Subject: Compact air-driven rotary actuators for our handling machines

We build small handling machines that turn and tip light parts. We need a family of double-acting pneumatic rotary actuators in two frame sizes, sold in three versions, 3,000 of each a year:

- small, 270° of swing inside, which the user can set to any swing up to 240°, with adjustable mounts for position switches;
- larger, 90°, also with switch mounts;
- larger, 270°, bare.

We fit the switches ourselves. Their switching points must be adjustable from outside.

At 0.5 MPa the small size must give 0.7 N m and the larger 1.8 N m. They work up to 0.7 and 1.0 MPa, and must start unloaded at 0.15 MPa. At their fastest they turn 90° in 0.03 s and 0.04 s. The front shaft end carries 2.5 kg (25 N across the shaft) or 3 kg (30 N). The small one must stop 0.003 J by itself. The air is filtered but not oiled, at 5 to 60 °C.

Space is tight. The small version must stay within 50 mm diameter and 90 mm behind its mounting face, the larger ones within 55 mm and 80 mm. One of each together may weigh 700 g.

Our machines fix these faces: six threads 60° apart, M4 on a 36 mm circle or M5 on 43 mm; a pilot of 14 or 16 mm h9; a shaft of 6 or 8 mm g7, standing out 20 or 22 mm, with a flat 0.5 or 1 mm deep. Air comes through two M5 ports in the round side.

This is a middle-priced product: it should last, but nobody pays extra for looks. The maker is a pneumatics workshop that assembles by hand at a bench with a small press. Any mould or die must pay for itself on a few thousand pieces a year, so please share parts between versions where you can.

**Design reasoning**

**What the brief comes down to**

The hard case is the small size: 0.7 N m and 270° inside a 36 mm screw circle. Its working loads are 0.7 MPa of air, 25 N at the shaft tip and the blow at the adjustable stop. The larger size sees 1.0 MPa and 30 N. "Small" below is size 20 and "larger" is size 30.

**1. One vane in a round chamber**

- A rack and pinion loses on width. With a 12 mm pinion, 270° takes 28.3 mm of stroke. Rack plus stroke is then 56.5 mm before any piston or cap, against 50 mm allowed.
- Two vanes would double the torque, but two stops leave less than 180° of swing.
- One vane and one stopper turn 270° with no gearing and no backlash.

**2. Chamber size from torque**

- Small: bore 28.4 mm, length 20 mm, hub waist 9 mm. Torque per MPa is 20 × (14.2² − 4.5²)/2 = 1.81 N m, or about 1.68 after rounded corners and hub flares.
- At 0.5 MPa that is 0.84 N m. Greased seals take an estimated 0.14, which leaves 0.70.
- Larger: 35.5 × 30 mm gives about 4.11 N m per MPa. At 0.5 MPa that is 2.06 − 0.22 = 1.84 N m.
- The small bore can hardly grow. Between it and the countersinks of the M4 holes lies a sealing land of only 1.55 mm.

**3. Split the body across the chamber**

- A flat end cover would leave a sharp corner that a rubber lip can't fill. Two turned cups in aluminium 6061-T6 give rounded corners at both ends, and the lip runs round them unbroken.
- The split is one flat face with anaerobic sealant, two dowels and three M4 screws. At 1.0 MPa the larger halves part with 990 N, or 330 N a screw. Tightened to 2 N m, each screw holds about 2/(0.2 × 0.004) = 2,500 N.
- The bore's mouth is only deburred, because a chamfer would be a leak under the lip.

**4. A separate stopper sets the swing**

- A stopper milled in one with the body would spoil the turned bore and need two bodies for the larger size. A moulded PBT-GF30 stopper on four steel pins lets the 90° and 270° versions share everything else in the actuator.
- The ports open behind the stopper, where no lip passes. An airway in it leads each port to its flank.
- The wide 90° stopper has 0.2 mm of pin play, so that the bore bears the vane's landing and the pins only key it.

**5. Vane, seals and bearings**

- Vane and shaft are one C45 forging. The larger blade is 3 mm thick. As a plain cantilever at 1.0 MPa it sees 6 × (13.75²/2)/3² = 63 MPa.
- Nitrile is vulcanised over blade and hub. The sliding lips are squeezed 0.2 mm in 1.6 mm, or 12.5%. Both hub flares are alike, so the air gives no thrust.
- Small front bearing, 6 × 12 × 3: air gives about 0.7 × 20 × 18.7/2 = 131 N and the payload 49 N. That is 180 N, slightly more with the flares, against 295 N static.
- Larger bearings, 8 × 16 × 4: 341 + 52 = 393 N against 710 N.
- Small rear bearing: the stop adds about 180 N to the air and the payload up to 24 N, some 340 N in all. The front type would fail there, so the rear is a 7 × 14 × 3.5 rated at 510 N.

**6. A swing that the user can set**

- Screws through the stopper could trim only a few degrees. Instead, a lever on the rear shaft meets two steel blocks, each clamped in an arc slot of a die-cast ring. Each block travels 120°, which covers every swing up to 240°.
- The stalled vane pushes with 0.7 × 1.68 = 1.18 N m, or 115 N at 10.2 mm radius. An M3 screw at 1.3 N m clamps with 2,170 N. At a friction of 0.15 that holds 325 N on each of two faces.
- The web under the blocks is milled bare, so the clamp never sits on paint.
- The lever's saddle is a pointed arch that wedges on the shaft 55° to each side. The overhung striker therefore can't tilt the lever along the shaft and bend its two M2 screws. Torque still passes through these, by a retainer on the shaft's flat.

**7. One switch unit for both sizes**

- A magnet on the rear shaft works through a 1.5 mm plastic tower wall. Holders slide round a 3.4 mm track between tower and cap, and each is clamped by one outside screw.
- A coupling makes the small shaft end like the larger one. Magnet lever, cap and clamp block are then common; only the base has to differ.
- Tall holders take a switch with a screwed lug, low ones a flat switch of 12 × 6 × 3 mm.
- The clamp blocks can't come closer together than 59°, so with one magnet a shorter swing could be sensed at one end only. The magnet lever therefore has a second pocket opposite the first. It stays empty on wider swings, because from 180° on a second magnet would trip the switches in mid-swing. Each small actuator comes with a spare lever that has both magnets, for swings under 59°.

**8. Air and leads**

Two M5 fittings per actuator are the only supply. Valve, flow controls and dump valve belong to the machine. Switch leads stay on the fixed body, so no cable moves with the shaft.

**Making, at 3,000 of each version a year**

- Bodies: turned, drilled and milled, then anodised with fits, threads and split face masked. No casting die is needed.
- Vane shafts: forged with 7° draft, then turned, milled and ground.
- Vane seals, stopper seals, bumper: moulded NBR.
- Stoppers (PBT-GF30), switch bases, caps, holders and magnet levers (PA6-GF30): injection moulded with draft. The wide stopper is cored from both ends to keep its walls even.
- Adjuster ring: die-cast A380, web milled.
- Stop lever and blocks: sintered steel, tapped afterwards.
- Block retainers: laser-cut spring steel. Lever retainer and clamp blocks: sawn from bar. Coupling: turned.
- Back-up rings: stamped stainless 304.
- Bought: bearings, O-rings, pins, dowels, screws, inserts and magnets.

**Assembly and service**

1. Put O-ring, back-up ring, bearing and two pins into each half from the chamber side; press the dowels into the front half.
2. Grease chamber, hub, seals and bearings. Stretch the seal on the stopper, lay the stopper against the hub, and slide both into the front half. A filler strip covers each shaft flat as it passes its O-ring.
3. Coat the split face, close the rear half along the dowels and tighten evenly. Test swing, starting pressure and leakage.
4. Small version: fit lever, bumper and coupling, then the ring with its blocks.
5. Fit magnet lever and switch base, slide the holders with their clamp blocks over the tower's rim, and close with the cap.
6. To set the stops, take the switch unit off. For a swing under 59°, fit the spare magnet lever at the same time. Set the holders afterwards, from outside.

**Check against the brief**

The model doesn't have two things named below: the spare magnet lever, which is the lever drawn but with a magnet in both pockets, and the load's own stop, which belongs on the machine.

- Torque at 0.5 MPa: 0.70 and 1.84 N m by estimate. The small size has no margin, the larger 2%, and both depend on their grease; to be tested. If one falls short, its chamber must grow longer, for which 9 mm is free.
- Starting pressure: 0.14/1.68 = 0.083 MPa and 0.22/4.11 = 0.054 MPa, against 0.15; to be tested.
- Swing: 270° and 0 to 240° met by geometry. The 90° stopper may give about 1.5° at each end under load; to be tested.
- Switching points: adjustable from outside, met by geometry. From 59° up, one magnet serves both ends. On shorter swings the spare lever's two magnets let the holders stand on opposite sides of the tower, at least 180 − 59 = 121° apart, where the clamp blocks need 59°. How short a swing the switches can still tell apart is to be tested. So is whether the 3 × 4 mm magnet trips them through the wall; the buyer has yet to name their type.
- Working pressures of 0.7 and 1.0 MPa, with unoiled air at 5 to 60 °C: to be tested for leakage and wear.
- Speed, 90° in 0.03 and 0.04 s: to be tested with the machine's valves, the small size with its exhaust throttled as the stop lever needs. If it is then too slow, the lever's M2 screws and the rear bearing must be made stronger.
- Shaft loads: met at the bearings under steady pressure, as worked above.
- Stopping 0.003 J: to be tested. It limits fast work. At 90° in 0.03 s the mean speed is 52 rad/s, which allows at most 2 × 0.003/52² = 2.2 × 10⁻⁶ kg m², and a quarter of that if the load gains speed all the way. A 2.5 kg load must turn slowly or have its own stop.
- Diameter: 43 mm small, over the heads of the switch base's screws, and 50 mm larger, against 50 and 55 mm; met.
- Length behind the mounting face: 80.6 mm small, 70.6 mm larger with switch unit, 53 mm bare, against 90 and 80 mm; met.
- Mass: about 615 g for the three, against 700 g; met by estimate, to be weighed.
- Mounting faces, shafts and ports: six M4 on 36 mm or M5 on 43 mm, pilots of 14 and 16 mm h9, shafts of 6 and 8 mm g7 standing out 20 and 22 mm with flats 0.5 and 1 mm deep, and two M5 ports, all as asked; met. Mounting screws may enter only 8 mm in the small size and 9 mm in the larger, because body screws fill three of the six threads from 8.5 and 9.5 mm on.
- Shared parts: the larger versions differ inside only in the stopper, and both switch units share magnet lever, cap and clamp blocks; met there. Either holder fits both towers, so one mould may be spared once the switches are known. Cost: not costed. Whether each mould and die pays for itself at these numbers must be worked out before release.
- Weak spots: the bumper carries about 4.4 MPa on the stop, and the larger vane's rubber an estimated 1.5 MPa on its stopper. Both need a life test. With the flow controls wide open, an estimated knock of 222 N takes the stop lever's M2 screws past their fatigue limit and the small rear bearing to its static rating, so the exhaust must be throttled. If those screws fail, the load swings past its set stop, and nothing in the actuator catches it before the end of the 270°: missed. Before release any load that could do harm there must get its own stop on the machine. Its place and strength have to be worked out with the buyer, from the load's inertia and speed and the stalled vane's 1.18 N m. The knock that remains with the exhaust throttled must be tested. Resetting the swing means taking the switch unit off.

design.py (build123d, millimetres) builds the pieces and their assembly, and ends with product, the parts list, where each made piece names the folder of its shop programs. Its other words: bodies: what moves as one, the first standing still; joins: how the copies of a body hold; joints: a tree, each at 0 in the pose drawn; stops: copies that meet at the end of a range; cables: drawn only; order: each copy with the way it comes from, and how far; show: about six seconds of the product at work; stands: false if it is held, hung or bolted down; mounted: what a wall, door or bench holds; part_of: the larger machine; carries: the load of its use; yearly: how many are made in a year; spec: the ratings, loads, sizes and flows of such a product; drives: what moves each axis; tools: tool points with their payload. Part 1 of 2:

FILE: design.py
"""Single-vane pneumatic rotary actuators in three builds, lying side by side.

Left: size 20, 270 degrees, with angle adjuster and switch unit. Middle: size 30, 90 degrees, with switch unit.
Right: size 30, 270 degrees, bare. In each build z runs along the shaft from the front face to the rear,
and angles count from the line between the two ports.
"""
from dataclasses import dataclass
from math import asin, cos, radians, sin, sqrt, tan

from build123d import *


@dataclass(frozen=True)
class Bearing:
    """A deep-groove ball bearing of the catalogue."""
    name: str
    bore: float
    outside: float
    width: float
    grams: float

    @property
    def race_d(self):
        return self.bore + 2 * SHOULDER


@dataclass(frozen=True)
class Frame:
    """The sizes that change with the frame size."""
    size: int
    body_d: float
    body_l: float
    split: float
    pilot_d: float
    front_pilot: float
    rear_pilot: float
    bolt_circle: float
    bolt: float
    pocket_w: float
    pocket_h: float
    port_z: float
    spot_d: float
    shaft_d: float
    front_end: float
    rear_end: float
    flat_depth: float
    front_flat: float
    rear_flat: float
    flange_h: float
    bore_d: float
    front_corner: float
    rear_corner: float
    hub_d: float
    front_bearing: Bearing
    rear_bearing: Bearing
    o_ring_d: float
    blade_t: float
    vane_t: float
    pin_d: float
    pin_r: float
    dowel_l: float
    untapped: float
    rib_w: float
    body_screw: float
    base_screw: float

    def bearing(self, way):
        return self.rear_bearing if way > 0 else self.front_bearing

    @property
    def front_wall(self):
        return self.front_bearing.width + BEARING_WALL

    @property
    def chamber_l(self):
        return self.body_l - self.front_wall - REAR_WALL

    @property
    def middle(self):
        return self.front_wall + self.chamber_l / 2

    @property
    def rear_l(self):
        return self.body_l - self.split

    @property
    def core_d(self):
        return round(self.bolt - PITCH[self.bolt], 2)

    @property
    def gland_d(self):
        return self.shaft_d + 2 * GLAND_H

    @property
    def relief_d(self):
        return self.gland_d + 2 * RELIEF_W

    @property
    def bearing_d(self):
        """Both ends of the hub are sized for the larger bearing, so that the air puts no thrust on the shaft."""
        return max(self.front_bearing.outside, self.rear_bearing.outside)

    @property
    def flare_d(self):
        return self.bearing_d + 2 * SLEEVE_T

    @property
    def flat_x(self):
        return self.shaft_d / 2 - self.flat_depth


# In size 20 the rear bearing is the larger one: it also carries the adjuster's overhung stop lever
MR126, B687, B688 = Bearing("MR126 open", 6, 12, 3, 1.3), Bearing("687 open", 7, 14, 3.5, 2.1), Bearing("688A open", 8, 16, 4, 3.2)
S20 = Frame(size=20, body_d=42, body_l=29, split=14, pilot_d=14, front_pilot=4.5, rear_pilot=1.5,
            bolt_circle=36, bolt=4, pocket_w=7.5, pocket_h=4.5, port_z=20, spot_d=9,
            shaft_d=6, front_end=20, rear_end=10, flat_depth=0.5, front_flat=10, rear_flat=7, flange_h=4.5,
            bore_d=28.4, front_corner=2.5, rear_corner=2.5, hub_d=9, front_bearing=MR126, rear_bearing=B687, o_ring_d=5.8,
            blade_t=2.5, vane_t=4.4, pin_d=2.5, pin_r=10.5, dowel_l=16, untapped=0.5, rib_w=7.5, body_screw=16, base_screw=12)
S30 = Frame(size=30, body_d=50, body_l=40, split=18, pilot_d=16, front_pilot=5, rear_pilot=2,
            bolt_circle=43, bolt=5, pocket_w=9, pocket_h=5.5, port_z=30, spot_d=10,
            shaft_d=8, front_end=22, rear_end=13, flat_depth=1, front_flat=12, rear_flat=8, flange_h=5.5,
            bore_d=35.5, front_corner=3, rear_corner=4.5, hub_d=10, front_bearing=B688, rear_bearing=B688, o_ring_d=7.8,
            blade_t=3, vane_t=5, pin_d=3, pin_r=11.8, dowel_l=20, untapped=3, rib_w=1.2, body_screw=25, base_screw=16)

PITCH = {2: 0.4, 2.5: 0.45, 3: 0.5, 4: 0.7, 5: 0.8}  # ISO 261 coarse threads
SCREW_PLAY = 0.3  # clearance holes, ISO 273 fine for M4 and M5
EDGE, FRONT_EDGE, THREAD_SINK = 0.3, 0.5, 0.2
DRAFT, CORE_DRAFT, DIE_DRAFT, FORGE_DRAFT = 0.6, 1, 2, 7  # ring, flanges, towers and holders taper slightly

# Body halves
PILOT_FIT = 0.02  # pilots to ISO 286 h9
SHAFT_GAP = 0.25
PORT_THREAD, PORT_ANGLE, SPOT_DEPTH = 5, 25, 0.8  # M5 x 0.8 ports for gasket fittings
PORT_FULL, TAP_LEAD = 4.2, 2  # whole thread for a fitting's stud of 4, and the pitches of the tap's lead beyond it
PORT_TAPPED = PORT_FULL + TAP_LEAD * PITCH[PORT_THREAD]
BEARING_WALL, REAR_WALL = 1, 5
BODY_SCREW, SHORT_THREAD, SHORT_DRILLED, SPLIT_SINK_D = 4, 9.5, 11, 4.5
SHAFT_CORD, GLAND_H, GLAND_W = 1.5, 1.3, 1.8
BACKUP_T, BACKUP_GAP, BACKUP_PLAY, RELIEF_W, RELIEF_H, LEAD_IN, LEAD_IN_W = 0.3, 0.5, 0.2, 1, 0.4, 0.4, 0.2
HOUSING_GRIP, END_FLOAT = 0.01, 0.1  # bearing bores to ISO 286 M6, bearing seats to js5
PIN_ANGLE, PIN_L, PIN_DEPTH, PIN_GRIP, PIN_PLAY, PIN_ROOM = 17, 6, 2.4, 0.02, 0.05, 0.2
DOWEL_D, DOWEL_DEPTH, DOWEL_PLAY, DOWEL_ROOM, REAM_STOCK, REAM_ROOM = 3, 6, 0.03, 0.5, 0.2, 0.5
DOWELLED = (85, 275)  # not opposite each other, so that the halves close one way only

# Vane and stopper
FULL_SWING, SHORT_SWING = 270, 90
SHAFT_FIT, SHAFT_EDGE = 0.01, 0.4  # shaft ends to ISO 286 g7
SHOULDER, HUB_PLAY, BLADE_GAP, FLARE_ANGLE, FLARE_LAND = 0.8, 0.3, 1.4, 60, 1.3
SLEEVE_T, JACKET_GAP, LIP_W, LIP_CREST = 1, 0.4, 1, 0.3
SQUEEZE, STATIC_SQUEEZE = 0.2, 0.3  # of lips that slide, and of those that stand
STOPPER_PLAY, NOSE_GAP, GROOVE_W, GROOVE_H, FOOT_W, FOOT_H = 0.15, 0.4, 1.7, 1.4, 1.9, 0.55
FLANK_RELIEF, RAMP_W, AIRWAY_H, AIRWAY_L, AIRWAY_GAP, AIRWAY_FROM = 0.6, 2.4, 1.4, 6, 0.5, 17
WIDE_PIN_PLAY = 0.2  # the wide stopper swings over against the bore, which bears the vane's landing; its pins only key it
CELL_R, CELL_W, CELL_WEB, CELL_FIRST, CELL_PITCH, CELL_ANGLE = 11.4, 6.8, 2, 42, 28, 20

# Angle adjuster, z from the rear face of the size 20 body
RING_L, LUG_PLAY = 22, 0.15
RING_WALL, POCKET_WALL, WEB_Z, WEB_T, WEB_HOLE, COLLAR_D, COLLAR_H = 3, 1.1, 13.5, 3, 9, 11.6, 1.5
WEB_STOCK, WEB_SEAT_R = 0.3, 12.9
GUIDE_R, GUIDE_H, CAST_FILLET, FLOOR_FILLET, RING_TAPPED, RING_DRILLED = 14.1, 2, 1.2, 0.6, 6.6, 8
SLOT_R, SLOT_W, ADJUSTED_SWING = 9.7, 3.3, 240
BLOCK_IN, BLOCK_OUT, BLOCK_H, BLOCK_HALF, BLOCK_SCREW, WASHER_D, WASHER_T = 6.2, 13.8, 5.8, 20, 3, 6, 0.5
BLOCK_PLATE_IN, BLOCK_PLATE_OUT, BLOCK_PLATE_HALF, BLOCK_PLATE_T, PLATE_CORNER = 6.1, 12.7, 21.5, 1.2, 0.8
LEVER_T, LEVER_W, LEVER_BACK, LEVER_GAP, LEVER_SCREW, LEVER_SCREW_Y = 4, 15, 7.5, 0.5, 2, 5.1
SADDLE_R, SADDLE_ANGLE = 3.4, 55  # the saddle's flanks, and where they touch the shaft to each side of the arm
STRIKER_IN, STRIKER_OUT, STRIKER_HALF, STRIKER_H = 8.3, 12.1, 9, 5.5
BUMPER_HALF, BUMPER_T, BUMPER_GRIP = 17, 1.3, 0.2
COUPLING_D, COUPLING_HUB, COUPLING_SOCKET, COUPLING_SCREW, COUPLING_SCREW_Z = 11, 5.5, 3.5, 2, 1.8
COUPLING_PLAY = 0.02
LEVER_Z = S20.rear_end - S20.rear_flat
COUPLING_Z = LEVER_Z + LEVER_T
COUPLING_L = RING_L + S30.rear_end - COUPLING_Z
BLOCK_NEAR = BUMPER_HALF + BLOCK_HALF
BLOCK_FAR = BLOCK_NEAR + ADJUSTED_SWING / 2

# Switch unit, z from the top of its flange
TOWER_D, TOWER_H, TOWER_WALL, TRACK_W = 23.5, 16.8, 1.5, 3.4
RECESS_FLOOR, RECESS_EXTRA, TOWER_BLEND = 2, 0.5, 0.5
BASE_LIFT = 0.1  # the base stands on its lugs, so that the screws only squeeze these and never bend the flange
CAP_D, CAP_H, SKIRT_H, BEVEL_H, BEVEL_W = 24.5, 4.8, 1.8, 1, 2.5
CAP_RECESS_D, CAP_RECESS_H, TICKS, TICK_W, TICK_H = 8, 3, 72, 0.8, 0.15
POST_PLAY = 0.1
DECK_Z, DECK_T, POST_D, POST_SOCKET, POST_PILOT, CAP_HUB_D, CAP_WALL, CAP_SCREW = 12, 2.5, 7, 1, 2.3, 10.6, 2.5, 2.9
CLAMP_IN, CLAMP_W, CLAMP_H, CLAMP_SCREW, CLAMP_SPAN = 5.8, 7, 7.5, 3, 59
ROTOR_D, ROTOR_H, ROTOR_ARM_W, ROTOR_SCREW, ROTOR_SCREW_Z, ROTOR_PLAY = 12, 10, 6.2, 3, 3.2, 0.2
MAGNET_D, MAGNET_L, MAGNET_R, GLUE_LINE = 3, 4, 6.6, 0.1
CAP_Z = TOWER_H + TRACK_W
TRACK_Z = TOWER_H + TRACK_W / 2
RIM_R = TOWER_D / 2 - TOWER_WALL

# Switch holders, x outward from the tower's axis
HOLDER_L, HOLDER_GAP = 24, 0.2
TALL_X, TALL_W, TALL_PLATE, TALL_FOOT_W, TALL_END = 19.5, 11, 3, 7, 2
TALL_BORE_D, TALL_BORE_H, TALL_BEVEL_W, TALL_BEVEL_H = 6.2, 3.3, 0.5, 1.5
INDEX_X, INDEX_W, POINTER_Z, POINTER_R, MARK_H = 16, 1.8, 10, 0.7, 0.3
TALL_WEB, TALL_BOSS_D, SEAT_BOSS_D = 2.4, 8.6, 5.4
SEAT_L, SEAT_X, SEAT_CANT, SEAT_SCREW, SEAT_SCREW_Z = 8.5, 18.4, -10, 2.5, 4.5
LOW_R, LOW_HALF, LOW_OFFSET, LOW_CORNER = 19, 23.5, 4.5, 0.8
LEAD_D, LEAD_R, LEAD_ANGLE, NOTCH_W, NOTCH_L, NOTCH_ANGLE = 3.6, 15.8, 17, 2, 3.5, 15
SINK_D, SINK_X, SET_SCREW, SET_SCREW_Z, SET_SINK_D = 5.5, 18.7, 3, 7, 5
# Room for a flat right-hand switch of 12 x 6 x 3, whose lead of 2.7 leaves its end 1.5 off centre
BAY_R, BAY_ANGLE, BAY_W, BAY_L, FUNNEL_R, FUNNEL_ANGLE, FUNNEL_FROM, FUNNEL_Z = 15.2, 7, 6.6, 12.7, 13.4, 11, 14, 20
INSERT_X, INSERT_D, INSERT_L, INSERT_ROOM = 15.4, 4, 3, 0.6
LOW_WIDEST = (LOW_R - LOW_CORNER) * cos(radians(LOW_HALF) - asin(LOW_CORNER / (LOW_R - LOW_CORNER)))

# Screw lengths of the rear units
RING_SCREW_L, LEVER_SCREW_L, BLOCK_SCREW_L, COUPLING_SCREW_L, ROTOR_SCREW_L = 30, 8, 10, 3, 6
CAP_SCREW_L, TALL_SCREW_L, SEAT_SCREW_L, LOW_SCREW_L, SET_SCREW_L = 9.5, 10, 6, 12, 4

LEFT = Pos(-25, 35.5, S20.body_d / 2) * Rot(Z=35) * Rot(Y=-90) * Rot(Z=88)
MIDDLE = Pos(15.5, 4, S30.body_d / 2) * Rot(Z=31) * Rot(Y=-90) * Rot(Z=114)
RIGHT = Pos(68, 0, S30.body_d / 2) * Rot(Z=-70) * Rot(Y=-90) * Rot(Z=-106)
LEFT_VANE, MIDDLE_VANE, RIGHT_VANE = 70, 143, 53
TALL_AT, LOW_AT = (243, 63), (139, 11)
SCREWED, TAPPED = (0, 120, 240), (60, 180, 300)

UP = (Align.CENTER, Align.CENTER, Align.MIN)
DOWN = (Align.CENTER, Align.CENTER, Align.MAX)
OUTWARD = (Align.MIN, Align.CENTER)


def polar(r, angle):
    return r * cos(radians(angle)), r * sin(radians(angle))


def lean(height, draft):
    return height * tan(radians(draft))


def radial(r, angle, z):
    """A plane at radius r whose normal points away from the axis."""
    return Plane((*polar(r, angle), z), x_dir=(0, 0, 1), z_dir=(*polar(1, angle), 0))


def outline(points, plane=Plane.XZ):
    """A closed sketch; a point with a third number is reached by an arc of that radius, clockwise if positive."""
    with BuildSketch(plane) as sketch:
        with BuildLine():
            for a, b in zip(points, points[1:] + points[:1]):
                if len(b) == 3:
                    RadiusArc(a[:2], b[:2], b[2])
                else:
                    Line(a[:2], b)
        make_face()
    return sketch.sketch


def drafted(sketch, amount, angle, both=False, end_radius=0):
    """An extrusion whose walls lean in from the sketch by the draft angle."""
    solids = []
    for face in sketch.faces():
        normal = face.normal_at()
        for length in (amount, -amount)[:1 + both]:
            prism = Solid.extrude(face, normal * length)
            walls = [wall for wall in prism.faces() if abs(wall.normal_at().dot(normal)) < 0.5]
            prism = prism.draft(walls, Plane(face.center(), z_dir=normal * length), angle)
            end = prism.faces().sort_by(Axis((0, 0, 0), normal * length))[-1]
            solids.append(prism.fillet(end_radius, end.edges()) if end_radius else prism)
    return solids


def corners(sketch):
    """The sharp corners of the outline that a sketch builder holds."""
    edges = sketch.face().outer_wire().order_edges()
    sharp = [a @ 1 for a, b in zip(edges, [*edges[1:], edges[0]]) if (a % 1).dot(b % 0) < 0.9]
    return [vertex for vertex in sketch.vertices() if any((Vector(vertex) - at).length < 1e-4 for at in sharp)]


def sector(inner, outer, half, corner=0, about=0):
    """A piece of a ring, half degrees to each side of the angle about."""
    a, b = about - half, about + half
    with BuildSketch() as sketch:
        with BuildLine():
            Line(polar(inner, a), polar(outer, a))
            ThreePointArc(polar(outer, a), polar(outer, about), polar(outer, b))
            Line(polar(outer, b), polar(inner, b))
            ThreePointArc(polar(inner, b), polar(inner, about), polar(inner, a))
        make_face()
        if corner:
            fillet(sketch.vertices(), corner)
    return sketch.sketch


def pockets(f, width, angles, z=0):
    """Round-ended pockets on the bolt circle, open at the rim."""
    with BuildSketch(Plane.XY.offset(z)) as sketch:
        for angle in angles:
            with Locations(polar((f.bolt_circle + width) / 2, angle)):
                SlotCenterToCenter(width, width, rotation=angle)
    return sketch.sketch


def lugs(f):
    """The three lugs by which a rear unit sits in the tapped pockets."""
    with BuildSketch() as sketch:
        add(pockets(f, f.pocket_w - 2 * LUG_PLAY, TAPPED))
        Circle(f.body_d / 2, mode=Mode.INTERSECT)
    return sketch.sketch


def bolts(f, angles, z):
    return [(*polar(f.bolt_circle / 2, angle), z) for angle in angles]


def pins(f, z):
    return [(*polar(f.pin_r, side * PIN_ANGLE), z) for side in (1, -1)]


def reamed(d, fit, depth):
    """The blind hole for a pin of diameter d, fit larger: lead-in, reamed seat and the drill's run-on. Its mouth is at z = 0."""
    seat, drill = (d + fit) / 2, (d - REAM_STOCK) / 2
    with BuildPart() as hole:
        revolve(outline([(0, EDGE), (seat + 2 * EDGE, EDGE), (seat, -EDGE), (seat, -depth), (drill, -depth),
                         (drill, -depth - REAM_ROOM), (0, -depth - REAM_ROOM)]), Axis.Z)
    return hole.part


# ---------------------------------------------------------------- actuator

def chamber_end(f, corner, floor, face, way):
    """Chamber corner, floor, bearing bore, back-up ring's seat, O-ring gland and shaft hole, each narrower than the last."""
    bore, seat, hole = f.bore_d / 2, (f.bearing(way).outside - HOUSING_GRIP) / 2, f.shaft_d / 2 + SHAFT_GAP
    relief, gland = f.relief_d / 2, f.gland_d / 2
    stop = floor + way * f.bearing(way).width
    ledge = stop + way * RELIEF_H
    lip = ledge + way * GLAND_W
    return [(bore, floor - way * corner), (bore - corner, floor, -way * corner),
            (seat + LEAD_IN_W, floor), (seat, floor + way * LEAD_IN), (seat, stop), (relief, stop), (relief, ledge),
            (gland + LEAD_IN_W, ledge), (gland, ledge + way * LEAD_IN), (gland, lip), (hole, lip), (hole, face)]


def front_outside(f):
    pilot, rim = (f.pilot_d - PILOT_FIT) / 2, f.body_d / 2
    return [(pilot - EDGE, -f.front_pilot), (pilot, EDGE - f.front_pilot), (pilot, 0),
            (rim - FRONT_EDGE, 0), (rim, FRONT_EDGE), (rim, f.split - EDGE), (rim - EDGE, f.split)]


def front_inside(f):
    """The bore's mouth is only deburred: a chamfer would be a groove under the vane's lip."""
    return [(f.bore_d / 2, f.split), *chamber_end(f, f.front_corner, f.front_wall, -f.front_pilot, -1)]


def rear_outside(f):
    pilot, rim, top = (f.pilot_d - PILOT_FIT) / 2, f.body_d / 2, f.rear_l + f.rear_pilot
    return [(pilot - EDGE, top), (pilot, top - EDGE), (pilot, f.rear_l), (rim - EDGE, f.rear_l), (rim, f.rear_l - EDGE),
            (rim, EDGE), (rim - EDGE, 0)]


def rear_inside(f):
    return [(f.bore_d / 2, 0), *chamber_end(f, f.rear_corner, f.rear_l - REAR_WALL, f.rear_l + f.rear_pilot, 1)]


def make_front_body(f):
    """Origin: middle of the mounting face. The mounting threads end short of the split face, to leave it a sealing land."""
    pin_hole, dowel_hole = reamed(f.pin_d, -PIN_GRIP, PIN_DEPTH), reamed(DOWEL_D, -PIN_GRIP, DOWEL_DEPTH)
    with BuildPart() as body:
        revolve(outline(front_outside(f) + front_inside(f)), Axis.Z)
        for angles, through, thread in ((SCREWED, BODY_SCREW, SHORT_THREAD), (TAPPED, f.core_d, f.split - f.untapped)):
            with Locations(*bolts(f, angles, f.split)):
                CounterSinkHole(through / 2, SPLIT_SINK_D / 2, counter_sink_angle=90)
            with Locations(*[Pos(at) * Rot(X=180) for at in bolts(f, angles, 0)]):
                CounterSinkHole(f.bolt / 2, f.bolt / 2 + THREAD_SINK, thread, counter_sink_angle=90)
                Hole(f.core_d / 2, SHORT_DRILLED)
        with Locations(*pins(f, f.front_wall)):
            add(pin_hole, mode=Mode.SUBTRACT)
        with Locations(*bolts(f, DOWELLED, f.split)):
            add(dowel_hole, mode=Mode.SUBTRACT)
    return body.part


def dowel_reach(f):
    return f.dowel_l - DOWEL_DEPTH + DOWEL_ROOM


def port_drilled(f):
    """A port is drilled right through, behind the stopper, where no lip passes."""
    return (f.body_d - f.bore_d) / 2


def port_tapped(f):
    """The tap runs right through where it would leave less than half a pitch of wall."""
    pitch, left = PITCH[PORT_THREAD], port_drilled(f) - SPOT_DEPTH - PORT_TAPPED
    return PORT_TAPPED if left > pitch / 2 else port_drilled(f) + TAP_LEAD * pitch


def make_rear_body(f):
    """Origin: middle of the split face, which is flat from bore to rim and is the joint's only seat."""
    pin_hole, dowel_hole = reamed(f.pin_d, -PIN_GRIP, PIN_DEPTH), reamed(DOWEL_D, DOWEL_PLAY, dowel_reach(f))
    with BuildPart() as body:
        revolve(outline(rear_outside(f) + rear_inside(f)), Axis.Z)
        extrude(pockets(f, f.pocket_w, SCREWED + TAPPED, f.rear_l), -f.pocket_h, mode=Mode.SUBTRACT)
        for angles, through in ((SCREWED, BODY_SCREW + SCREW_PLAY), (TAPPED, f.core_d)):
            with Locations(*[Pos(at) * Rot(X=180) for at in bolts(f, angles, 0)]):
                CounterSinkHole(through / 2, SPLIT_SINK_D / 2, counter_sink_angle=90)
        with Locations(*bolts(f, TAPPED, f.untapped)):
            Cylinder(f.bolt / 2, f.rear_l, align=UP, mode=Mode.SUBTRACT)
        with Locations(*[Pos(at) * Rot(X=180) for at in pins(f, f.rear_l - REAR_WALL)]):
            add(pin_hole, mode=Mode.SUBTRACT)
        with Locations(*[Pos(at) * Rot(X=180) for at in bolts(f, DOWELLED, 0)]):
            add(dowel_hole, mode=Mode.SUBTRACT)
        with Locations(*[radial(f.body_d / 2 - SPOT_DEPTH, side * PORT_ANGLE, f.port_z - f.split) for side in (1, -1)]):
            Cylinder(f.spot_d / 2, 2 * SPOT_DEPTH, align=UP, mode=Mode.SUBTRACT)
            Cylinder(PORT_THREAD / 2, port_tapped(f), align=DOWN, mode=Mode.SUBTRACT)
            Cone(PORT_THREAD / 2, PORT_THREAD / 2 + EDGE, EDGE, align=DOWN, mode=Mode.SUBTRACT)
            Cylinder((PORT_THREAD - PITCH[PORT_THREAD]) / 2, port_drilled(f), align=DOWN, mode=Mode.SUBTRACT)
    return body.part


def shaft_tips(f):
    return -f.middle - f.front_end, f.body_l - f.middle + f.rear_end


def shaft_end(f, tip):
    """From the tip to the hub: output end, on which the O-ring runs, bearing seat, shoulder and hub face.

    A seat that is thicker than the shaft steps down within its bearing, clear of the back-up ring.
    """
    way = 1 if tip > 0 else -1
    bearing = f.bearing(way)
    end, seat, race = (f.shaft_d - SHAFT_FIT) / 2, bearing.bore / 2, bearing.race_d / 2
    shoulder, hub = way * (f.chamber_l - END_FLOAT) / 2, way * (f.chamber_l / 2 - HUB_PLAY)
    seat_end = shoulder + way * (bearing.width - (bearing.bore - f.shaft_d) / 2)
    return [(end - SHAFT_EDGE, tip), (end, tip - way * SHAFT_EDGE), (end, seat_end + way * LEAD_IN), (seat, seat_end),
            (seat, shoulder), (race, shoulder), (race + EDGE, hub), (f.bearing_d / 2, hub)]


def hub_flank(f, gap):
    """The hub from front to rear, gap outside its rubber: a waist between two flares that cover the bearing bores."""
    waist, flare = f.hub_d / 2 + gap, f.flare_d / 2 + gap
    land = f.chamber_l / 2 - FLARE_LAND - lean(gap, FLARE_ANGLE / 2)
    foot = land - lean(flare - waist, 90 - FLARE_ANGLE)
    return [(flare, -land), (waist, -foot), (waist, foot), (flare, land)]


def hub_outline(f, gap):
    flare, end = f.flare_d / 2 + gap, f.chamber_l / 2 + SLEEVE_T
    return outline([(0, -end), (flare, -end), *hub_flank(f, gap), (flare, end), (0, end)])


def vane_outline(f, gap, hub_gap=None):
    """The chamber's half section, gap inside its walls: from the axis, or from hub_gap outside the hub."""
    with BuildSketch(Plane.XZ) as sketch:
        Rectangle(f.bore_d / 2 - gap, f.chamber_l - 2 * gap, align=OUTWARD)
        for end, corner in ((0, f.front_corner), (-1, f.rear_corner)):
            fillet(sketch.vertices().group_by(Axis.X)[-1].sort_by(Axis.Y)[end], corner - gap)
        if hub_gap is not None:
            add(Plane.XZ.to_local_coords(hub_outline(f, hub_gap)), mode=Mode.SUBTRACT)
    return sketch.sketch


def lip(section):
    """A plate of that outline whose edge tapers to a narrow crest."""
    with BuildPart() as plate:
        extrude(section, LIP_W / 2, both=True)
        sides = plate.faces().sort_by(Axis.Y)
        chamfer(sides[0].edges() + sides[-1].edges(), (LIP_W - LIP_CREST) / 2)
    return plate.part


def blade_outline(f):
    """The steel blade, which runs out into the rims of both flares."""
    rim, land = f.bearing_d / 2 - EDGE, f.chamber_l / 2 - 2 * HUB_PLAY
    root = outline([(0, -land), (rim, -land), (rim + BLADE_GAP, BLADE_GAP - land), (rim + BLADE_GAP, land - BLADE_GAP), (rim, land), (0, land)])
    with BuildSketch(Plane.XZ) as sketch:
        for part in (vane_outline(f, BLADE_GAP), root):
            add(Plane.XZ.to_local_coords(part))
    return sketch.sketch


def make_vane_shaft(f):
    """Origin: middle of the chamber. The blade and both flats face +x."""
    front, rear = shaft_tips(f)
    with BuildPart() as shaft:
        revolve(outline([(0, front), *shaft_end(f, front), *hub_flank(f, -SLEEVE_T), *shaft_end(f, rear)[::-1], (0, rear)]), Axis.Z)
        add(drafted(blade_outline(f), f.blade_t / 2, FORGE_DRAFT, both=True))
        for tip, length in ((front, f.front_flat), (rear, f.rear_flat)):
            with Locations((f.flat_x + f.shaft_d / 2, 0, tip)):
                Box(f.shaft_d, f.shaft_d, 2 * length, mode=Mode.SUBTRACT)
    return shaft.part


def make_vane_seal(f):
    """Nitrile of 70 Shore A vulcanised over hub and blade. One lip runs round the blade, and on round both ends of the sleeve."""
    core, blade_lip = make_vane_shaft(f), lip(vane_outline(f, -SQUEEZE))
    face, crest, flare = f.chamber_l / 2 - HUB_PLAY, f.chamber_l / 2 + SQUEEZE, f.flare_d / 2
    beyond = [(0, face), (flare - LIP_CREST - crest + face, face), (flare - LIP_CREST, crest), (flare + SLEEVE_T, crest),
              (flare + SLEEVE_T, f.chamber_l), (0, f.chamber_l)]
    with BuildPart() as seal:
        revolve(hub_outline(f, 0), Axis.Z)
        extrude(vane_outline(f, JACKET_GAP), f.vane_t / 2, both=True)
        add(blade_lip)
        for end in (1, -1):
            revolve(outline([(r, end * z) for r, z in beyond]), Axis.Z, mode=Mode.SUBTRACT)
        add(core, mode=Mode.SUBTRACT)
    return seal.part


def make_stopper(f, swing):
    """Origin: middle of the chamber. The vane lands flat on a flank; an airway leads from each port to the ramp along that flank's edge."""
    stop, half = 180 - swing / 2, f.chamber_l / 2 - STOPPER_PLAY
    nose, back, core = f.hub_d / 2 + NOSE_GAP, f.bore_d / 2 - STOPPER_PLAY, f.pin_d / 2 - EDGE
    flank = [(0, f.vane_t / 2), (back - RAMP_W, f.vane_t / 2), (back, f.vane_t / 2 + FLANK_RELIEF)]
    socket = (f.pin_d + (WIDE_PIN_PLAY if swing == SHORT_SWING else PIN_PLAY)) / 2
    with BuildSketch() as section:
        add(sector(nose, back, stop))
        for side in (1, -1):
            Polygon(*[(x, -y) for x, y in flank], *flank[::-1], rotation=side * stop, align=None, mode=Mode.SUBTRACT)
        with Locations((f.hub_d / 2, 0), (f.bore_d / 2, 0)):
            Rectangle(2 * GROOVE_H - lean(half, DRAFT), GROOVE_W, mode=Mode.SUBTRACT)
    with BuildSketch(Plane.XY.offset(half)) as airway:
        add(sector(f.bore_d / 2 - AIRWAY_H, f.bore_d, 180 - AIRWAY_FROM, about=180))
        for side in (1, -1):
            with Locations(polar(f.flare_d / 2 + AIRWAY_H, side * stop)):
                Rectangle(f.bore_d / 2, f.vane_t + 2 * AIRWAY_GAP, rotation=side * stop, align=OUTWARD)
    with BuildPart() as stopper:
        add(drafted(section.sketch, half, DRAFT, both=True))
        add(drafted(airway.sketch, -AIRWAY_L, CORE_DRAFT), mode=Mode.SUBTRACT)
        revolve(vane_outline(f, STOPPER_PLAY / 2), Axis.Z, mode=Mode.INTERSECT)
        revolve(hub_outline(f, NOSE_GAP - STOPPER_PLAY / 2), Axis.Z, mode=Mode.SUBTRACT)
        for side in (1, -1):  # the mouth by which it goes sideways over the hub
            extrude(Rot(Z=side * 90) * hub_outline(f, STOPPER_PLAY), f.bore_d, dir=(-1, 0, 0), mode=Mode.SUBTRACT)
        with BuildSketch(Plane.XZ):
            with Locations((0, half), (0, -half)):
                Rectangle(f.bore_d, 2 * (f.rear_corner + GROOVE_H), align=OUTWARD)
            add(Plane.XZ.to_local_coords(vane_outline(f, GROOVE_H, GROOVE_H)), mode=Mode.SUBTRACT)
        extrude(amount=GROOVE_W / 2, both=True, mode=Mode.SUBTRACT)
        for end in (Rot(X=0), Rot(X=180)):
            with Locations(*[end * Pos(at) for at in pins(f, half)]):
                Cylinder(socket, PIN_L - PIN_DEPTH + PIN_ROOM, align=DOWN, mode=Mode.SUBTRACT)
                Cone(socket, socket + EDGE, 2 * EDGE, align=DOWN, mode=Mode.SUBTRACT)
                Cone(core - lean(half, DRAFT), core, half - CELL_WEB / 2, align=DOWN, mode=Mode.SUBTRACT)
        for angle in range(CELL_FIRST, int(stop) - CELL_PITCH, CELL_PITCH):
            for side in (1, -1):
                cell = sector(CELL_R - CELL_W / 2, CELL_R + CELL_W / 2, CELL_ANGLE / 2, 1, side * angle)
                for end in (1, -1):
                    add(drafted(Pos(Z=end * half) * cell, end * (CELL_WEB / 2 - half), CORE_DRAFT), mode=Mode.SUBTRACT)
    return stopper.part


def make_stopper_seal(f):
    """A frame whose foot is wedged in the stopper's groove; its lip presses on bore and end walls, and wipes the greased hub."""
    wiper = lip(vane_outline(f, -STATIC_SQUEEZE, -SQUEEZE))
    with BuildPart() as seal:
        add(wiper)
        extrude(vane_outline(f, GROOVE_H - FOOT_H, GROOVE_H - FOOT_H), FOOT_W / 2, both=True)
        extrude(vane_outline(f, GROOVE_H, GROOVE_H), FOOT_W, both=True, mode=Mode.SUBTRACT)
    return seal.part


def backup_sizes(f):
    return f.shaft_d + BACKUP_GAP, f.relief_d - BACKUP_PLAY


def make_backup_ring(f):
    bore, outside = backup_sizes(f)
    with BuildPart() as ring:
        Cylinder(outside / 2, BACKUP_T)
        Hole(bore / 2)
    return ring.part


# ---------------------------------------------------------------- angle adjuster

def make_adjuster_casting():
    """Origin: middle of the face that lies on the body. Lever and blocks lie before the web, the block screws behind it."""
    f, rim, under, top = S20, S20.body_d / 2, WEB_Z - WEB_STOCK, WEB_Z + WEB_T + WEB_STOCK
    hole_l = top + COLLAR_H - under
    with BuildPart() as ring:
        Cone(rim, rim - lean(RING_L, DRAFT), RING_L, align=UP)
        chamfer(ring.edges().sort_by(Axis.Z)[-1], EDGE)
        add(drafted(lugs(f), LUG_PLAY - f.pocket_h, CORE_DRAFT))
        add(drafted(pockets(f, f.pocket_w, SCREWED + TAPPED, RING_L), -f.pocket_h, CORE_DRAFT), mode=Mode.SUBTRACT)
        with BuildSketch() as lever_room:
            Circle(rim - RING_WALL)
            add(pockets(f, f.pocket_w - 2 * LUG_PLAY, SCREWED + TAPPED), mode=Mode.SUBTRACT)
            fillet(corners(lever_room), CAST_FILLET)
        add(drafted(lever_room.sketch, WEB_Z - GUIDE_H, DIE_DRAFT, end_radius=FLOOR_FILLET), mode=Mode.SUBTRACT)
        with Locations((0, 0, under)):
            Cone(GUIDE_R + lean(under, DIE_DRAFT), GUIDE_R, under, align=DOWN, mode=Mode.SUBTRACT)
        with BuildSketch(Plane.XY.offset(RING_L)) as screw_room:
            Circle(rim - RING_WALL)
            add(pockets(f, f.pocket_w + 2 * POCKET_WALL, SCREWED + TAPPED), mode=Mode.SUBTRACT)
            fillet(corners(screw_room), CAST_FILLET)
        add(drafted(screw_room.sketch, top - RING_L, DIE_DRAFT), mode=Mode.SUBTRACT)
        with Locations((0, 0, top + COLLAR_H)):
            Cone(COLLAR_D / 2, COLLAR_D / 2 - lean(COLLAR_H, DIE_DRAFT), COLLAR_H, align=DOWN)
            Cone(WEB_HOLE / 2, WEB_HOLE / 2 + lean(hole_l, DIE_DRAFT), hole_l, align=DOWN, mode=Mode.SUBTRACT)
        with BuildSketch(Plane.XY.offset(under)) as slots:
            for start in (BLOCK_NEAR, -BLOCK_FAR):
                with BuildLine(mode=Mode.PRIVATE):
                    path = CenterArc((0, 0), SLOT_R, start, BLOCK_FAR - BLOCK_NEAR)
                SlotArc(path, SLOT_W)
        add(drafted(slots.sketch, top - under, -DIE_DRAFT), mode=Mode.SUBTRACT)
    return ring.part


def make_adjuster_ring():
    """Both faces of the web are milled and stay free of paint and grease, so that the stops are clamped on bare metal."""
    casting = make_adjuster_casting()
    with BuildPart() as ring:
        add(casting)
        with Locations((0, 0, WEB_Z)):
            Cylinder(GUIDE_R, WEB_STOCK, align=DOWN, mode=Mode.SUBTRACT)
        with BuildSketch(Plane.XY.offset(WEB_Z + WEB_T)):
            Circle(WEB_SEAT_R)
            Circle(COLLAR_D / 2, mode=Mode.SUBTRACT)
        extrude(amount=WEB_STOCK, mode=Mode.SUBTRACT)
        with Locations(*bolts(S20, TAPPED, 0)):
            Hole((S20.bolt + SCREW_PLAY) / 2)
        with Locations(*bolts(S20, SCREWED, RING_L - S20.pocket_h)):
            Cylinder(S20.bolt / 2, RING_TAPPED, align=DOWN, mode=Mode.SUBTRACT)
            Cylinder((S20.bolt - PITCH[S20.bolt]) / 2, RING_DRILLED, align=DOWN, mode=Mode.SUBTRACT)
    return ring.part


def striker_section():
    return sector(STRIKER_IN, STRIKER_OUT, STRIKER_HALF, FRONT_EDGE, 180)


def arm_section(corner=0):
    return sector(STRIKER_IN - BUMPER_T, STRIKER_OUT + BUMPER_T, BUMPER_HALF, corner, 180)


def saddle_section():
    """A pointed arch, open toward +x. The shaft wedges between its flanks, so that these keep the lever from twisting, not the screws."""
    x, y = polar(SADDLE_R - S20.shaft_d / 2, SADDLE_ANGLE)
    half, apex = SADDLE_R - y, x - sqrt(SADDLE_R ** 2 - y ** 2)
    return outline([(LEVER_BACK, half), (x, half), (apex, 0, -SADDLE_R), (x, -half, -SADDLE_R), (LEVER_BACK, -half)], Plane.XY)


def lever_section():
    """A saddle for the shaft, shallower than the shaft over its flat, so that the retainer clamps it. The arm faces -x."""
    saddle = saddle_section()
    with BuildSketch() as sketch:
        with Locations((-LEVER_BACK, 0)):
            Rectangle(LEVER_BACK + S20.flat_x - LEVER_GAP, LEVER_W, align=OUTWARD)
        add(arm_section())
        fillet(sketch.vertices(), PLATE_CORNER)
        add(saddle, mode=Mode.SUBTRACT)
    return sketch.sketch


def make_stop_lever():
    """Saddle, retainer and screws pass under the blocks; only the striker stands up between them."""
    with BuildPart() as lever:
        extrude(lever_section(), LEVER_T)
        extrude(striker_section(), LEVER_T + STRIKER_H)
        with Locations(radial(0, 0, LEVER_T / 2)):
            with Locations((0, LEVER_SCREW_Y), (0, -LEVER_SCREW_Y)):
                Hole(LEVER_SCREW / 2)
    return lever.part


def make_lever_retainer():
    """A length of DIN 6880 key steel that lies across the flat."""
    with BuildPart() as bar:
        Box(LEVER_T, LEVER_W, LEVER_T, align=UP)
        with Locations((0, LEVER_SCREW_Y), (0, -LEVER_SCREW_Y)):
            Hole((LEVER_SCREW + SCREW_PLAY) / 2)
    return bar.part


def make_bumper():
    """A sleeve of 90 Shore A, stretched over the striker; its flanks are radial, like those of the blocks."""
    with BuildPart() as bumper:
        extrude(arm_section(FRONT_EDGE), STRIKER_H)
        with BuildSketch():
            add(striker_section())
            offset(amount=-BUMPER_GRIP)
        extrude(amount=STRIKER_H, mode=Mode.SUBTRACT)
    return bumper.part


def block_section():
    return sector(BLOCK_IN, BLOCK_OUT, BLOCK_HALF, FRONT_EDGE)


def make_stop_block():
    with BuildPart() as block:
        extrude(block_section(), BLOCK_H)
        with Locations((SLOT_R, 0)):
            Hole(BLOCK_SCREW / 2)
    return block.part


def block_plate_section():
    return sector(BLOCK_PLATE_IN, BLOCK_PLATE_OUT, BLOCK_PLATE_HALF, PLATE_CORNER)


def make_block_retainer():
    with BuildPart() as plate:
        extrude(block_plate_section(), BLOCK_PLATE_T)
        with Locations((SLOT_R, 0)):
            Hole((BLOCK_SCREW + SCREW_PLAY) / 2)
    return plate.part


def make_coupling():
    """Carries the size 20 shaft through the adjuster, and ends like the rear shaft of size 30."""
    with BuildPart() as coupling:
        Cylinder(COUPLING_D / 2, COUPLING_HUB, align=UP)
        Cylinder((S30.shaft_d - SHAFT_FIT) / 2, COUPLING_L, align=UP)
        Cylinder((S20.shaft_d + COUPLING_PLAY) / 2, COUPLING_SOCKET, align=UP, mode=Mode.SUBTRACT)
        rims = coupling.edges().filter_by(GeomType.CIRCLE).group_by(Axis.Z)
        chamfer(rims[0] + rims[-1], EDGE)
        with Locations((S30.flat_x + S30.shaft_d / 2, 0, COUPLING_L)):
            Box(S30.shaft_d, S30.shaft_d, 2 * S30.rear_flat, mode=Mode.SUBTRACT)
        with Locations(radial(0, 0, COUPLING_SCREW_Z)):
            Cylinder(COUPLING_SCREW / 2, COUPLING_D, align=UP, mode=Mode.SUBTRACT)
    return coupling.part


# ---------------------------------------------------------------- switch unit

def make_switch_base(f):
    """Origin: middle of the flange's underside. The tower's rim and the cap's skirt form the track of the clamp blocks."""
    rim, tower, top = f.body_d / 2, TOWER_D / 2, f.flange_h + TOWER_H
    deck, post = f.flange_h + DECK_Z, f.flange_h + CAP_Z + CAP_H - CAP_RECESS_H - TOWER_WALL
    floor, edge, root = deck + DECK_T, rim - lean(f.flange_h, CORE_DRAFT), tower + lean(TOWER_H - TOWER_BLEND, DRAFT)
    with BuildPart() as base:
        revolve(outline([(RIM_R + lean(deck, CORE_DRAFT), 0), (rim, 0), (edge, f.flange_h - EDGE), (edge - EDGE, f.flange_h),
                         (root + TOWER_BLEND, f.flange_h), (root, f.flange_h + TOWER_BLEND, TOWER_BLEND),
                         (tower, top - LEAD_IN), (tower - LEAD_IN_W, top), (RIM_R + LEAD_IN_W, top), (RIM_R, top - LEAD_IN), (RIM_R, floor),
                         (POST_D / 2 + lean(post - floor, DRAFT), floor), (POST_D / 2, post), (POST_PILOT / 2, post),
                         (POST_PILOT / 2, deck), (RIM_R, deck)]), Axis.Z)
        add(drafted(lugs(f), -f.pocket_h - BASE_LIFT, DRAFT))
        recesses = pockets(f, f.pocket_w + RECESS_EXTRA, TAPPED, f.flange_h)
        add(drafted(recesses, RECESS_FLOOR - f.flange_h, CORE_DRAFT), mode=Mode.SUBTRACT)
        with BuildSketch() as coring:
            Circle(rim - TOWER_WALL)
            Circle(tower + EDGE, mode=Mode.SUBTRACT)
            add(pockets(f, f.pocket_w + RECESS_EXTRA + 2 * TOWER_WALL, TAPPED), mode=Mode.SUBTRACT)
            for angle in TAPPED:
                Rectangle(rim, f.rib_w, rotation=angle, align=OUTWARD, mode=Mode.SUBTRACT)
        add(drafted(coring.sketch, f.flange_h - RECESS_FLOOR, CORE_DRAFT), mode=Mode.SUBTRACT)
        with Locations(*bolts(f, TAPPED, 0)):
            Hole((f.bolt + SCREW_PLAY) / 2)
    return base.part


def make_end_cap():
    """Origin: middle of the skirt's edge. The ticks on the bevel are 5 degrees apart, to set the holders by."""
    rim, floor = CAP_D / 2, CAP_H - CAP_RECESS_H
    seat, roof, hole = floor - TOWER_WALL, CAP_H - CAP_WALL, (CAP_SCREW + SCREW_PLAY) / 2
    socket = POST_D / 2 + POST_PLAY
    with BuildPart() as cap:
        revolve(outline([(RIM_R, LEAD_IN), (RIM_R + LEAD_IN_W, 0), (TOWER_D / 2 - LEAD_IN_W, 0), (TOWER_D / 2, LEAD_IN),
                         (TOWER_D / 2, SKIRT_H), (rim, SKIRT_H), (rim, CAP_H - BEVEL_H),
                         (rim - BEVEL_W, CAP_H), (CAP_RECESS_D / 2, CAP_H),
                         (CAP_RECESS_D / 2 - lean(CAP_RECESS_H, DIE_DRAFT), floor), (hole, floor), (hole, seat), (socket, seat),
                         (socket, seat - POST_SOCKET + EDGE), (socket + EDGE, seat - POST_SOCKET),
                         (CAP_HUB_D / 2 - EDGE, seat - POST_SOCKET), (CAP_HUB_D / 2, roof), (RIM_R, roof)]), Axis.Z)
        across = Plane((rim, 0, CAP_H - BEVEL_H), x_dir=(0, 1, 0), z_dir=(BEVEL_W, 0, -BEVEL_H))
        vee = outline([(-TICK_W / 2, TICK_H / 10), (0, -TICK_H), (TICK_W / 2, TICK_H / 10)], across)
        tick = extrude(vee, 1.3 * BEVEL_W, both=True, mode=Mode.PRIVATE)
        with PolarLocations(0, TICKS):
            add(tick, mode=Mode.SUBTRACT)
    return cap.part


def make_magnet_lever(hole=ROTOR_SCREW):
    """The D bore lies off centre by half its play, so that the lever runs true once the set screw has drawn it over.

    The pocket opposite the screw is filled only in the spare lever, for swings too short for the clamp blocks to stand side by side.
    """
    with BuildPart() as lever:
        with BuildSketch():
            Circle(ROTOR_D / 2)
            SlotCenterToCenter(2 * MAGNET_R, ROTOR_ARM_W)
        extrude(amount=ROTOR_H, taper=DRAFT)
        with BuildSketch(Plane.XY.offset(ROTOR_H)) as bore:
            with Locations((ROTOR_PLAY / 2, 0)):
                Circle((S30.shaft_d + ROTOR_PLAY) / 2)
            with Locations((S30.flat_x + ROTOR_PLAY, 0)):
                Rectangle(ROTOR_D, ROTOR_D, align=OUTWARD, mode=Mode.SUBTRACT)
        add(drafted(bore.sketch, -ROTOR_H, -DRAFT), mode=Mode.SUBTRACT)
        with Locations((MAGNET_R, 0, ROTOR_H), (-MAGNET_R, 0, ROTOR_H)):
            Cylinder(MAGNET_D / 2 + GLUE_LINE, MAGNET_L, align=DOWN, mode=Mode.SUBTRACT)
        with Locations(radial(0, 0, ROTOR_SCREW_Z)):
            Cylinder(hole / 2, ROTOR_D, align=UP, mode=Mode.SUBTRACT)
    return lever.part


def clamp_section():
    with BuildSketch() as sketch:
        Circle(RIM_R)
        with Locations((CLAMP_IN, 0)):
            Rectangle(RIM_R, CLAMP_W, align=OUTWARD, mode=Mode.INTERSECT)
        fillet(sketch.vertices(), FRONT_EDGE)
    return sketch.sketch


def make_clamp_block():
    with BuildPart() as block:
        extrude(clamp_section(), CLAMP_H / 2, both=True)
        with Locations(radial(RIM_R, 0, 0)):
            CounterSinkHole(CLAMP_SCREW / 2, CLAMP_SCREW / 2 + EDGE, counter_sink_angle=90)
    return block.part


def tower_room():
    """What tower and cap take out of a holder."""
    tower, rim, step = TOWER_D / 2, CAP_D / 2 + HOLDER_GAP, CAP_Z + SKIRT_H - HOLDER_GAP
    root = tower + lean(TOWER_H - TOWER_BLEND, DRAFT)
    return outline([(0, 0), (root + TOWER_BLEND, 0), (root, TOWER_BLEND), (tower, TOWER_H), (tower, step), (rim, step),
                    (rim, CAP_Z + CAP_H), (0, CAP_Z + CAP_H)])


def switch_seat():
    """The canted seat of the tall holder, where the switch's lug is screwed on."""
    return Plane((SEAT_X, 0, SEAT_SCREW_Z), x_dir=(0, 0, 1), z_dir=(*polar(1, SEAT_CANT), 0))

def make_tall_holder(tapped=True):
    """Origin: the tower's axis at the flange. 

    The switch lies beside the web, its lug screwed to the seat. The pointer marks its sensing point; the index is read against the cap's ticks."""
    under, length = TALL_X - TALL_PLATE, HOLDER_L - HOLDER_GAP
    depth = under - RIM_R
    with BuildPart() as holder:
        with BuildSketch(radial(under, 0, HOLDER_GAP)):
            RectangleRounded(length, TALL_W, FRONT_EDGE, align=OUTWARD)
        extrude(amount=TALL_PLATE, taper=DIE_DRAFT)
        with BuildSketch(radial(under, 0, 0)) as web:
            with Locations((HOLDER_GAP, 0)):
                Rectangle(length, TALL_WEB, align=OUTWARD)
            with Locations((HOLDER_L - TALL_END, 0), (HOLDER_GAP, 0)):
                RectangleRounded(TALL_END, TALL_W, FRONT_EDGE, align=OUTWARD)
            with Locations((TRACK_Z, 0)):
                Circle(TALL_BOSS_D / 2)
            with Locations((SEAT_SCREW_Z, lean(TALL_PLATE, SEAT_CANT))):
                Circle(SEAT_BOSS_D / 2)
        add(drafted(web.sketch, -depth, CORE_DRAFT))
        for side in (1, -1):
            flank = [(under, side * TALL_W / 2), (RIM_R, side * TALL_FOOT_W / 2), (RIM_R, side * TALL_W)]
            extrude(outline(flank, Plane.XY.offset(SEAT_L)), HOLDER_L, dir=(0, 0, 1), mode=Mode.SUBTRACT)
            bevel = [(TALL_X - TALL_BEVEL_H, side * TALL_W / 2), (TALL_X, side * (TALL_W / 2 - TALL_BEVEL_W)), (TALL_X, side * TALL_W / 2)]
            extrude(outline(bevel, Plane.XY), HOLDER_L, dir=(0, 0, 1), mode=Mode.SUBTRACT)
        with BuildSketch(radial(INDEX_X, 0, HOLDER_L)) as index:
            Rectangle(2 * MARK_H, INDEX_W)
        add(drafted(index.sketch, -depth, -CORE_DRAFT), mode=Mode.SUBTRACT)
        with BuildSketch(radial(TALL_X, 0, POINTER_Z)) as pointer:
            RegularPolygon(POINTER_R, 3, rotation=180)
        extrude(pointer.sketch, -MARK_H, mode=Mode.SUBTRACT)
        revolve(tower_room(), Axis.Z, mode=Mode.SUBTRACT)
        with Locations(radial(TALL_X, 0, TRACK_Z)):
            CounterBoreHole((CLAMP_SCREW + SCREW_PLAY) / 2, TALL_BORE_D / 2, TALL_BORE_H)
        with Locations(switch_seat()):
            with Locations((SEAT_L - SEAT_SCREW_Z, 0)):
                Box(2 * SEAT_L, 2 * TALL_W, TALL_W, align=(Align.MAX, Align.CENTER, Align.MIN), mode=Mode.SUBTRACT)
            if tapped:
                Hole(SEAT_SCREW / 2)
    return holder.part


def switch_bay():
    """The low holder's bay, open to the tower and to the flange, and the funnel in which the lead bends gently over into its bore."""
    bore, mouth = Vector(polar(LEAD_R, LEAD_ANGLE)), Vector(polar(FUNNEL_R, FUNNEL_ANGLE))
    with BuildPart() as bay:
        with BuildSketch() as channel:
            SlotCenterPoint((bore + mouth) / 2, bore, LEAD_D + 2 * lean(FUNNEL_Z, DRAFT))
        add(drafted(channel.sketch, FUNNEL_FROM, DRAFT))
        with BuildSketch(Plane.XY.offset(FUNNEL_FROM)) as wide:
            SlotCenterPoint((bore + mouth) / 2, bore, LEAD_D)
        with BuildSketch(Plane.XY.offset(FUNNEL_Z)) as narrow:
            SlotCenterPoint(bore + (mouth - bore) / 50, bore, LEAD_D - 2 * lean(FUNNEL_Z - FUNNEL_FROM, DRAFT))
        loft([wide.sketch, narrow.sketch])
        with BuildSketch() as room:
            with Locations(polar(RIM_R, BAY_ANGLE)):
                RectangleRounded(BAY_R - RIM_R, BAY_W, EDGE, rotation=BAY_ANGLE, align=OUTWARD)
        add(drafted(room.sketch, BAY_L, DRAFT))
    return bay.part


def lead_way():
    """The bore and notch at the end of the low holder; the switch's lead is threaded out through them, bare end first."""
    length = HOLDER_L - FUNNEL_Z
    with BuildPart() as way:
        with Locations((*polar(LEAD_R, LEAD_ANGLE), HOLDER_L)):
            Cone(LEAD_D / 2 - lean(length, DRAFT), LEAD_D / 2, length, align=DOWN)
        with BuildSketch(Plane.XY.offset(HOLDER_L)) as notch:
            with Locations(polar(LEAD_R, NOTCH_ANGLE)):
                Rectangle(LEAD_D, NOTCH_W, rotation=NOTCH_ANGLE, align=OUTWARD)
        add(drafted(notch.sketch, -NOTCH_L, CORE_DRAFT))
    return way.part


def make_low_holder():
    """Origin: the tower's axis at the flange. A set screw in a brass insert presses the switch in the bay on the tower."""
    slope, rooms = lean(LOW_WIDEST, CORE_DRAFT), [switch_bay(), lead_way()]
    ends = [(0, HOLDER_GAP + slope), (LOW_WIDEST, HOLDER_GAP), (2 * LOW_WIDEST, HOLDER_GAP + slope),
            (2 * LOW_WIDEST, HOLDER_L - slope), (LOW_WIDEST, HOLDER_L), (0, HOLDER_L - slope)]
    with BuildPart() as holder:
        extrude(sector(RIM_R, LOW_R, LOW_HALF, LOW_CORNER, LOW_OFFSET), HOLDER_L + 1)
        extrude(outline(ends, Plane.XZ.rotated((0, 0, LOW_OFFSET))), LOW_R, both=True, mode=Mode.INTERSECT)
        revolve(tower_room(), Axis.Z, mode=Mode.SUBTRACT)
        for room in rooms:
            add(room, mode=Mode.SUBTRACT)
        with Locations(radial(SINK_X, 0, TRACK_Z)):
            CounterSinkHole((CLAMP_SCREW + SCREW_PLAY) / 2, SINK_D / 2, counter_sink_angle=90)
        with Locations(radial(LOW_R, 0, SET_SCREW_Z)):
            CounterSinkHole(INSERT_D / 2, SET_SINK_D / 2, LOW_R - INSERT_X + INSERT_ROOM, counter_sink_angle=90)
    return holder.part


# ---------------------------------------------------------------- bought parts

SOCKET_HEAD = {2: (3.8, 1.5), 3: (5.5, 2.5), 4: (7, 3)}  # head and key, ISO 4762
SMALL_HEAD = 6  # the M4 screws of size 20 stay within its rim
PAN_HEAD = {2.5: (5, 2.1), 2.9: (5.5, 2.4), 3: (5.6, 2.4), 4: (7, 2.5), 5: (7, 3)}  # across and high


def shank(d, length, top=0):
    tip = 0.12 * d
    return outline([(0, top), (0, -length), (d / 2 - tip, -length), (d / 2, tip - length), (d / 2, top)])


def cross_recess(head_d, top):
    wing = [(-0.3 * head_d, top), (-0.08 * head_d, top - 0.27 * head_d), (0.08 * head_d, top - 0.27 * head_d), (0.3 * head_d, top)]
    return [outline(wing, plane) for plane in (Plane.XZ, Plane.YZ)]


def make_socket_screw(d, length, small_head=0):
    head_d, key = SOCKET_HEAD[d]
    with BuildPart() as screw:
        Cylinder((small_head or head_d) / 2, d, align=UP)
        chamfer(screw.edges().sort_by(Axis.Z)[-1], d / 10)
        revolve(shank(d, length), Axis.Z)
        with BuildSketch(Plane.XY.offset(d)):
            RegularPolygon(key / 2, 6, major_radius=False)
        extrude(amount=-0.55 * d, mode=Mode.SUBTRACT)
    return screw.part


def make_block_screw():
    # its captive conical spring washer is drawn pressed flat
    plain = make_socket_screw(BLOCK_SCREW, BLOCK_SCREW_L)
    with BuildPart() as screw:
        Cylinder(WASHER_D / 2, WASHER_T, align=UP)
        with Locations((0, 0, WASHER_T)):
            add(plain)
    return screw.part


def make_pan_screw(d, length):
    head_d, head_h = PAN_HEAD[d]
    with BuildPart() as screw:
        Cylinder(head_d / 2, head_h, align=UP)
        fillet(screw.edges().sort_by(Axis.Z)[-1], 0.55 * head_h)
        revolve(shank(d, length), Axis.Z)
        for wing in cross_recess(head_d, head_h):
            extrude(wing, 0.07 * head_d, both=True, mode=Mode.SUBTRACT)
    return screw.part


def make_countersunk_screw(d, length):
    with BuildPart() as screw:
        Cone(d / 2, SINK_D / 2, (SINK_D - d) / 2, align=DOWN)
        revolve(shank(d, length), Axis.Z)
        for wing in cross_recess(SINK_D, 0):
            extrude(wing, 0.07 * SINK_D, both=True, mode=Mode.SUBTRACT)
    return screw.part


def make_set_screw(d, length):
    with BuildPart() as screw:
        revolve(shank(d, length), Axis.Z)
        with BuildSketch():
            RegularPolygon(d / 4, 6, major_radius=False)
        extrude(amount=-0.4 * d, mode=Mode.SUBTRACT)
    return screw.part


def make_insert():
    # without its knurls
    with BuildPart() as insert:
        Cylinder(INSERT_D / 2, INSERT_L, align=DOWN)
        Hole(SET_SCREW / 2)
    return insert.part


def make_race(bore, outside, width):
    # balls and cage lie within the outer ring
    with BuildPart() as race:
        Cylinder(outside / 2, width)
        Hole(bore / 2)
        chamfer(race.edges().filter_by(GeomType.CIRCLE), 0.15)
    return race.part


def make_outer_race(bearing):
    return make_race(bearing.race_d, bearing.outside, bearing.width)


def make_inner_race(bearing):
    return make_race(bearing.bore, bearing.race_d, bearing.width)


def make_o_ring(bore, cord):
    with BuildPart() as ring:
        Torus((bore + cord) / 2, cord / 2)
    return ring.part


def make_pin(d, length):
    with BuildPart() as pin:
        Cylinder(d / 2, length, align=UP)
        chamfer(pin.edges().filter_by(GeomType.CIRCLE), 0.2)
    return pin.part


# ---------------------------------------------------------------- places

def bearing_place(unit, f, way):
    return unit * Pos(Z=f.middle + way * (f.chamber_l + f.bearing(way).width) / 2)


def both_ends(units, f, beyond):
    """The front and the rear place, beyond each bearing."""
    return [bearing_place(unit, f, way) * Pos(Z=way * (f.bearing(way).width / 2 + beyond)) for unit in units for way in (-1, 1)]


def pin_places(f):
    return pins(f, f.front_wall - PIN_DEPTH) + pins(f, f.body_l - REAR_WALL + PIN_DEPTH - PIN_L)


def on_radius(place, r, z):
    return place * radial(r, 0, z).location


PAIR = (MIDDLE, RIGHT)
LEFT_SHAFT, MIDDLE_SHAFT, RIGHT_SHAFT = LEFT * Rot(Z=LEFT_VANE), MIDDLE * Rot(Z=MIDDLE_VANE), RIGHT * Rot(Z=RIGHT_VANE)
RING = LEFT * Pos(Z=S20.body_l)
LEVER = LEFT_SHAFT * Pos(Z=S20.body_l + LEVER_Z)
COUPLING = LEFT_SHAFT * Pos(Z=S20.body_l + COUPLING_Z)
BLOCKS = [RING * Rot(Z=side * BLOCK_FAR) * Pos(Z=WEB_Z) for side in (1, -1)]
LEFT_BASE, MIDDLE_BASE = RING * Pos(Z=RING_L + BASE_LIFT) * Rot(Z=60), MIDDLE * Pos(Z=S30.body_l + BASE_LIFT)
FLANGES = [RING * Pos(Z=RING_L + BASE_LIFT + S20.flange_h), MIDDLE_BASE * Pos(Z=S30.flange_h)]
ROTORS = [shaft * Pos(Z=face + S30.rear_end - S30.rear_flat)
          for shaft, face in ((LEFT_SHAFT, S20.body_l + RING_L), (MIDDLE_SHAFT, S30.body_l))]
TALL = [FLANGES[0] * Rot(Z=angle) for angle in TALL_AT]
LOW = [FLANGES[1] * Rot(Z=angle) for angle in LOW_AT]

if __name__ == "__main__":
    assembly = Compound(children=[
        LEFT * make_front_body(S20),  # Front body 20-1
        LEFT * Pos(Z=S20.split) * make_rear_body(S20),  # Rear body 20-1
        LEFT_SHAFT * Pos(Z=S20.middle) * make_vane_shaft(S20),  # Vane shaft 20-1
        LEFT_SHAFT * Pos(Z=S20.middle) * make_vane_seal(S20),  # Vane seal 20-1
        LEFT * Pos(Z=S20.middle) * make_stopper(S20, FULL_SWING),  # Stopper 20-1
        LEFT * Pos(Z=S20.middle) * make_stopper_seal(S20),  # Stopper seal 20-1
        *[LEFT * Pos(at) * make_pin(S20.pin_d, PIN_L) for at in pin_places(S20)],  # Stopper pin 20
        bearing_place(LEFT, S20, -1) * make_outer_race(S20.front_bearing),  # Bearing outer 20-1
        bearing_place(LEFT, S20, -1) * make_inner_race(S20.front_bearing),  # Bearing inner 20-1
        bearing_place(LEFT, S20, 1) * make_outer_race(S20.rear_bearing),  # Rear bearing outer 20-1
        bearing_place(LEFT, S20, 1) * make_inner_race(S20.rear_bearing),  # Rear bearing inner 20-1
        *[at * make_backup_ring(S20) for at in both_ends([LEFT], S20, RELIEF_H - BACKUP_T / 2)],  # Backup ring 20
        *[at * make_o_ring(S20.o_ring_d, SHAFT_CORD) for at in both_ends([LEFT], S20, RELIEF_H + GLAND_W - SHAFT_CORD / 2)],  # Shaft O ring 20
        *[LEFT * Pos(at) * make_pin(DOWEL_D, S20.dowel_l) for at in bolts(S20, DOWELLED, S20.split - DOWEL_DEPTH)],  # Body dowel 20
        *[LEFT * Pos(at) * make_socket_screw(BODY_SCREW, S20.body_screw, SMALL_HEAD) for at in bolts(S20, SCREWED, S20.body_l - S20.pocket_h)],  # Body screw 20
        *[unit * make_front_body(S30) for unit in PAIR],  # Front body 30
        *[unit * Pos(Z=S30.split) * make_rear_body(S30) for unit in PAIR],  # Rear body 30
        *[shaft * Pos(Z=S30.middle) * make_vane_shaft(S30) for shaft in (MIDDLE_SHAFT, RIGHT_SHAFT)],  # Vane shaft 30
        *[shaft * Pos(Z=S30.middle) * make_vane_seal(S30) for shaft in (MIDDLE_SHAFT, RIGHT_SHAFT)],  # Vane seal 30
        MIDDLE * Pos(Z=S30.middle) * make_stopper(S30, SHORT_SWING),  # Wide stopper 30-1
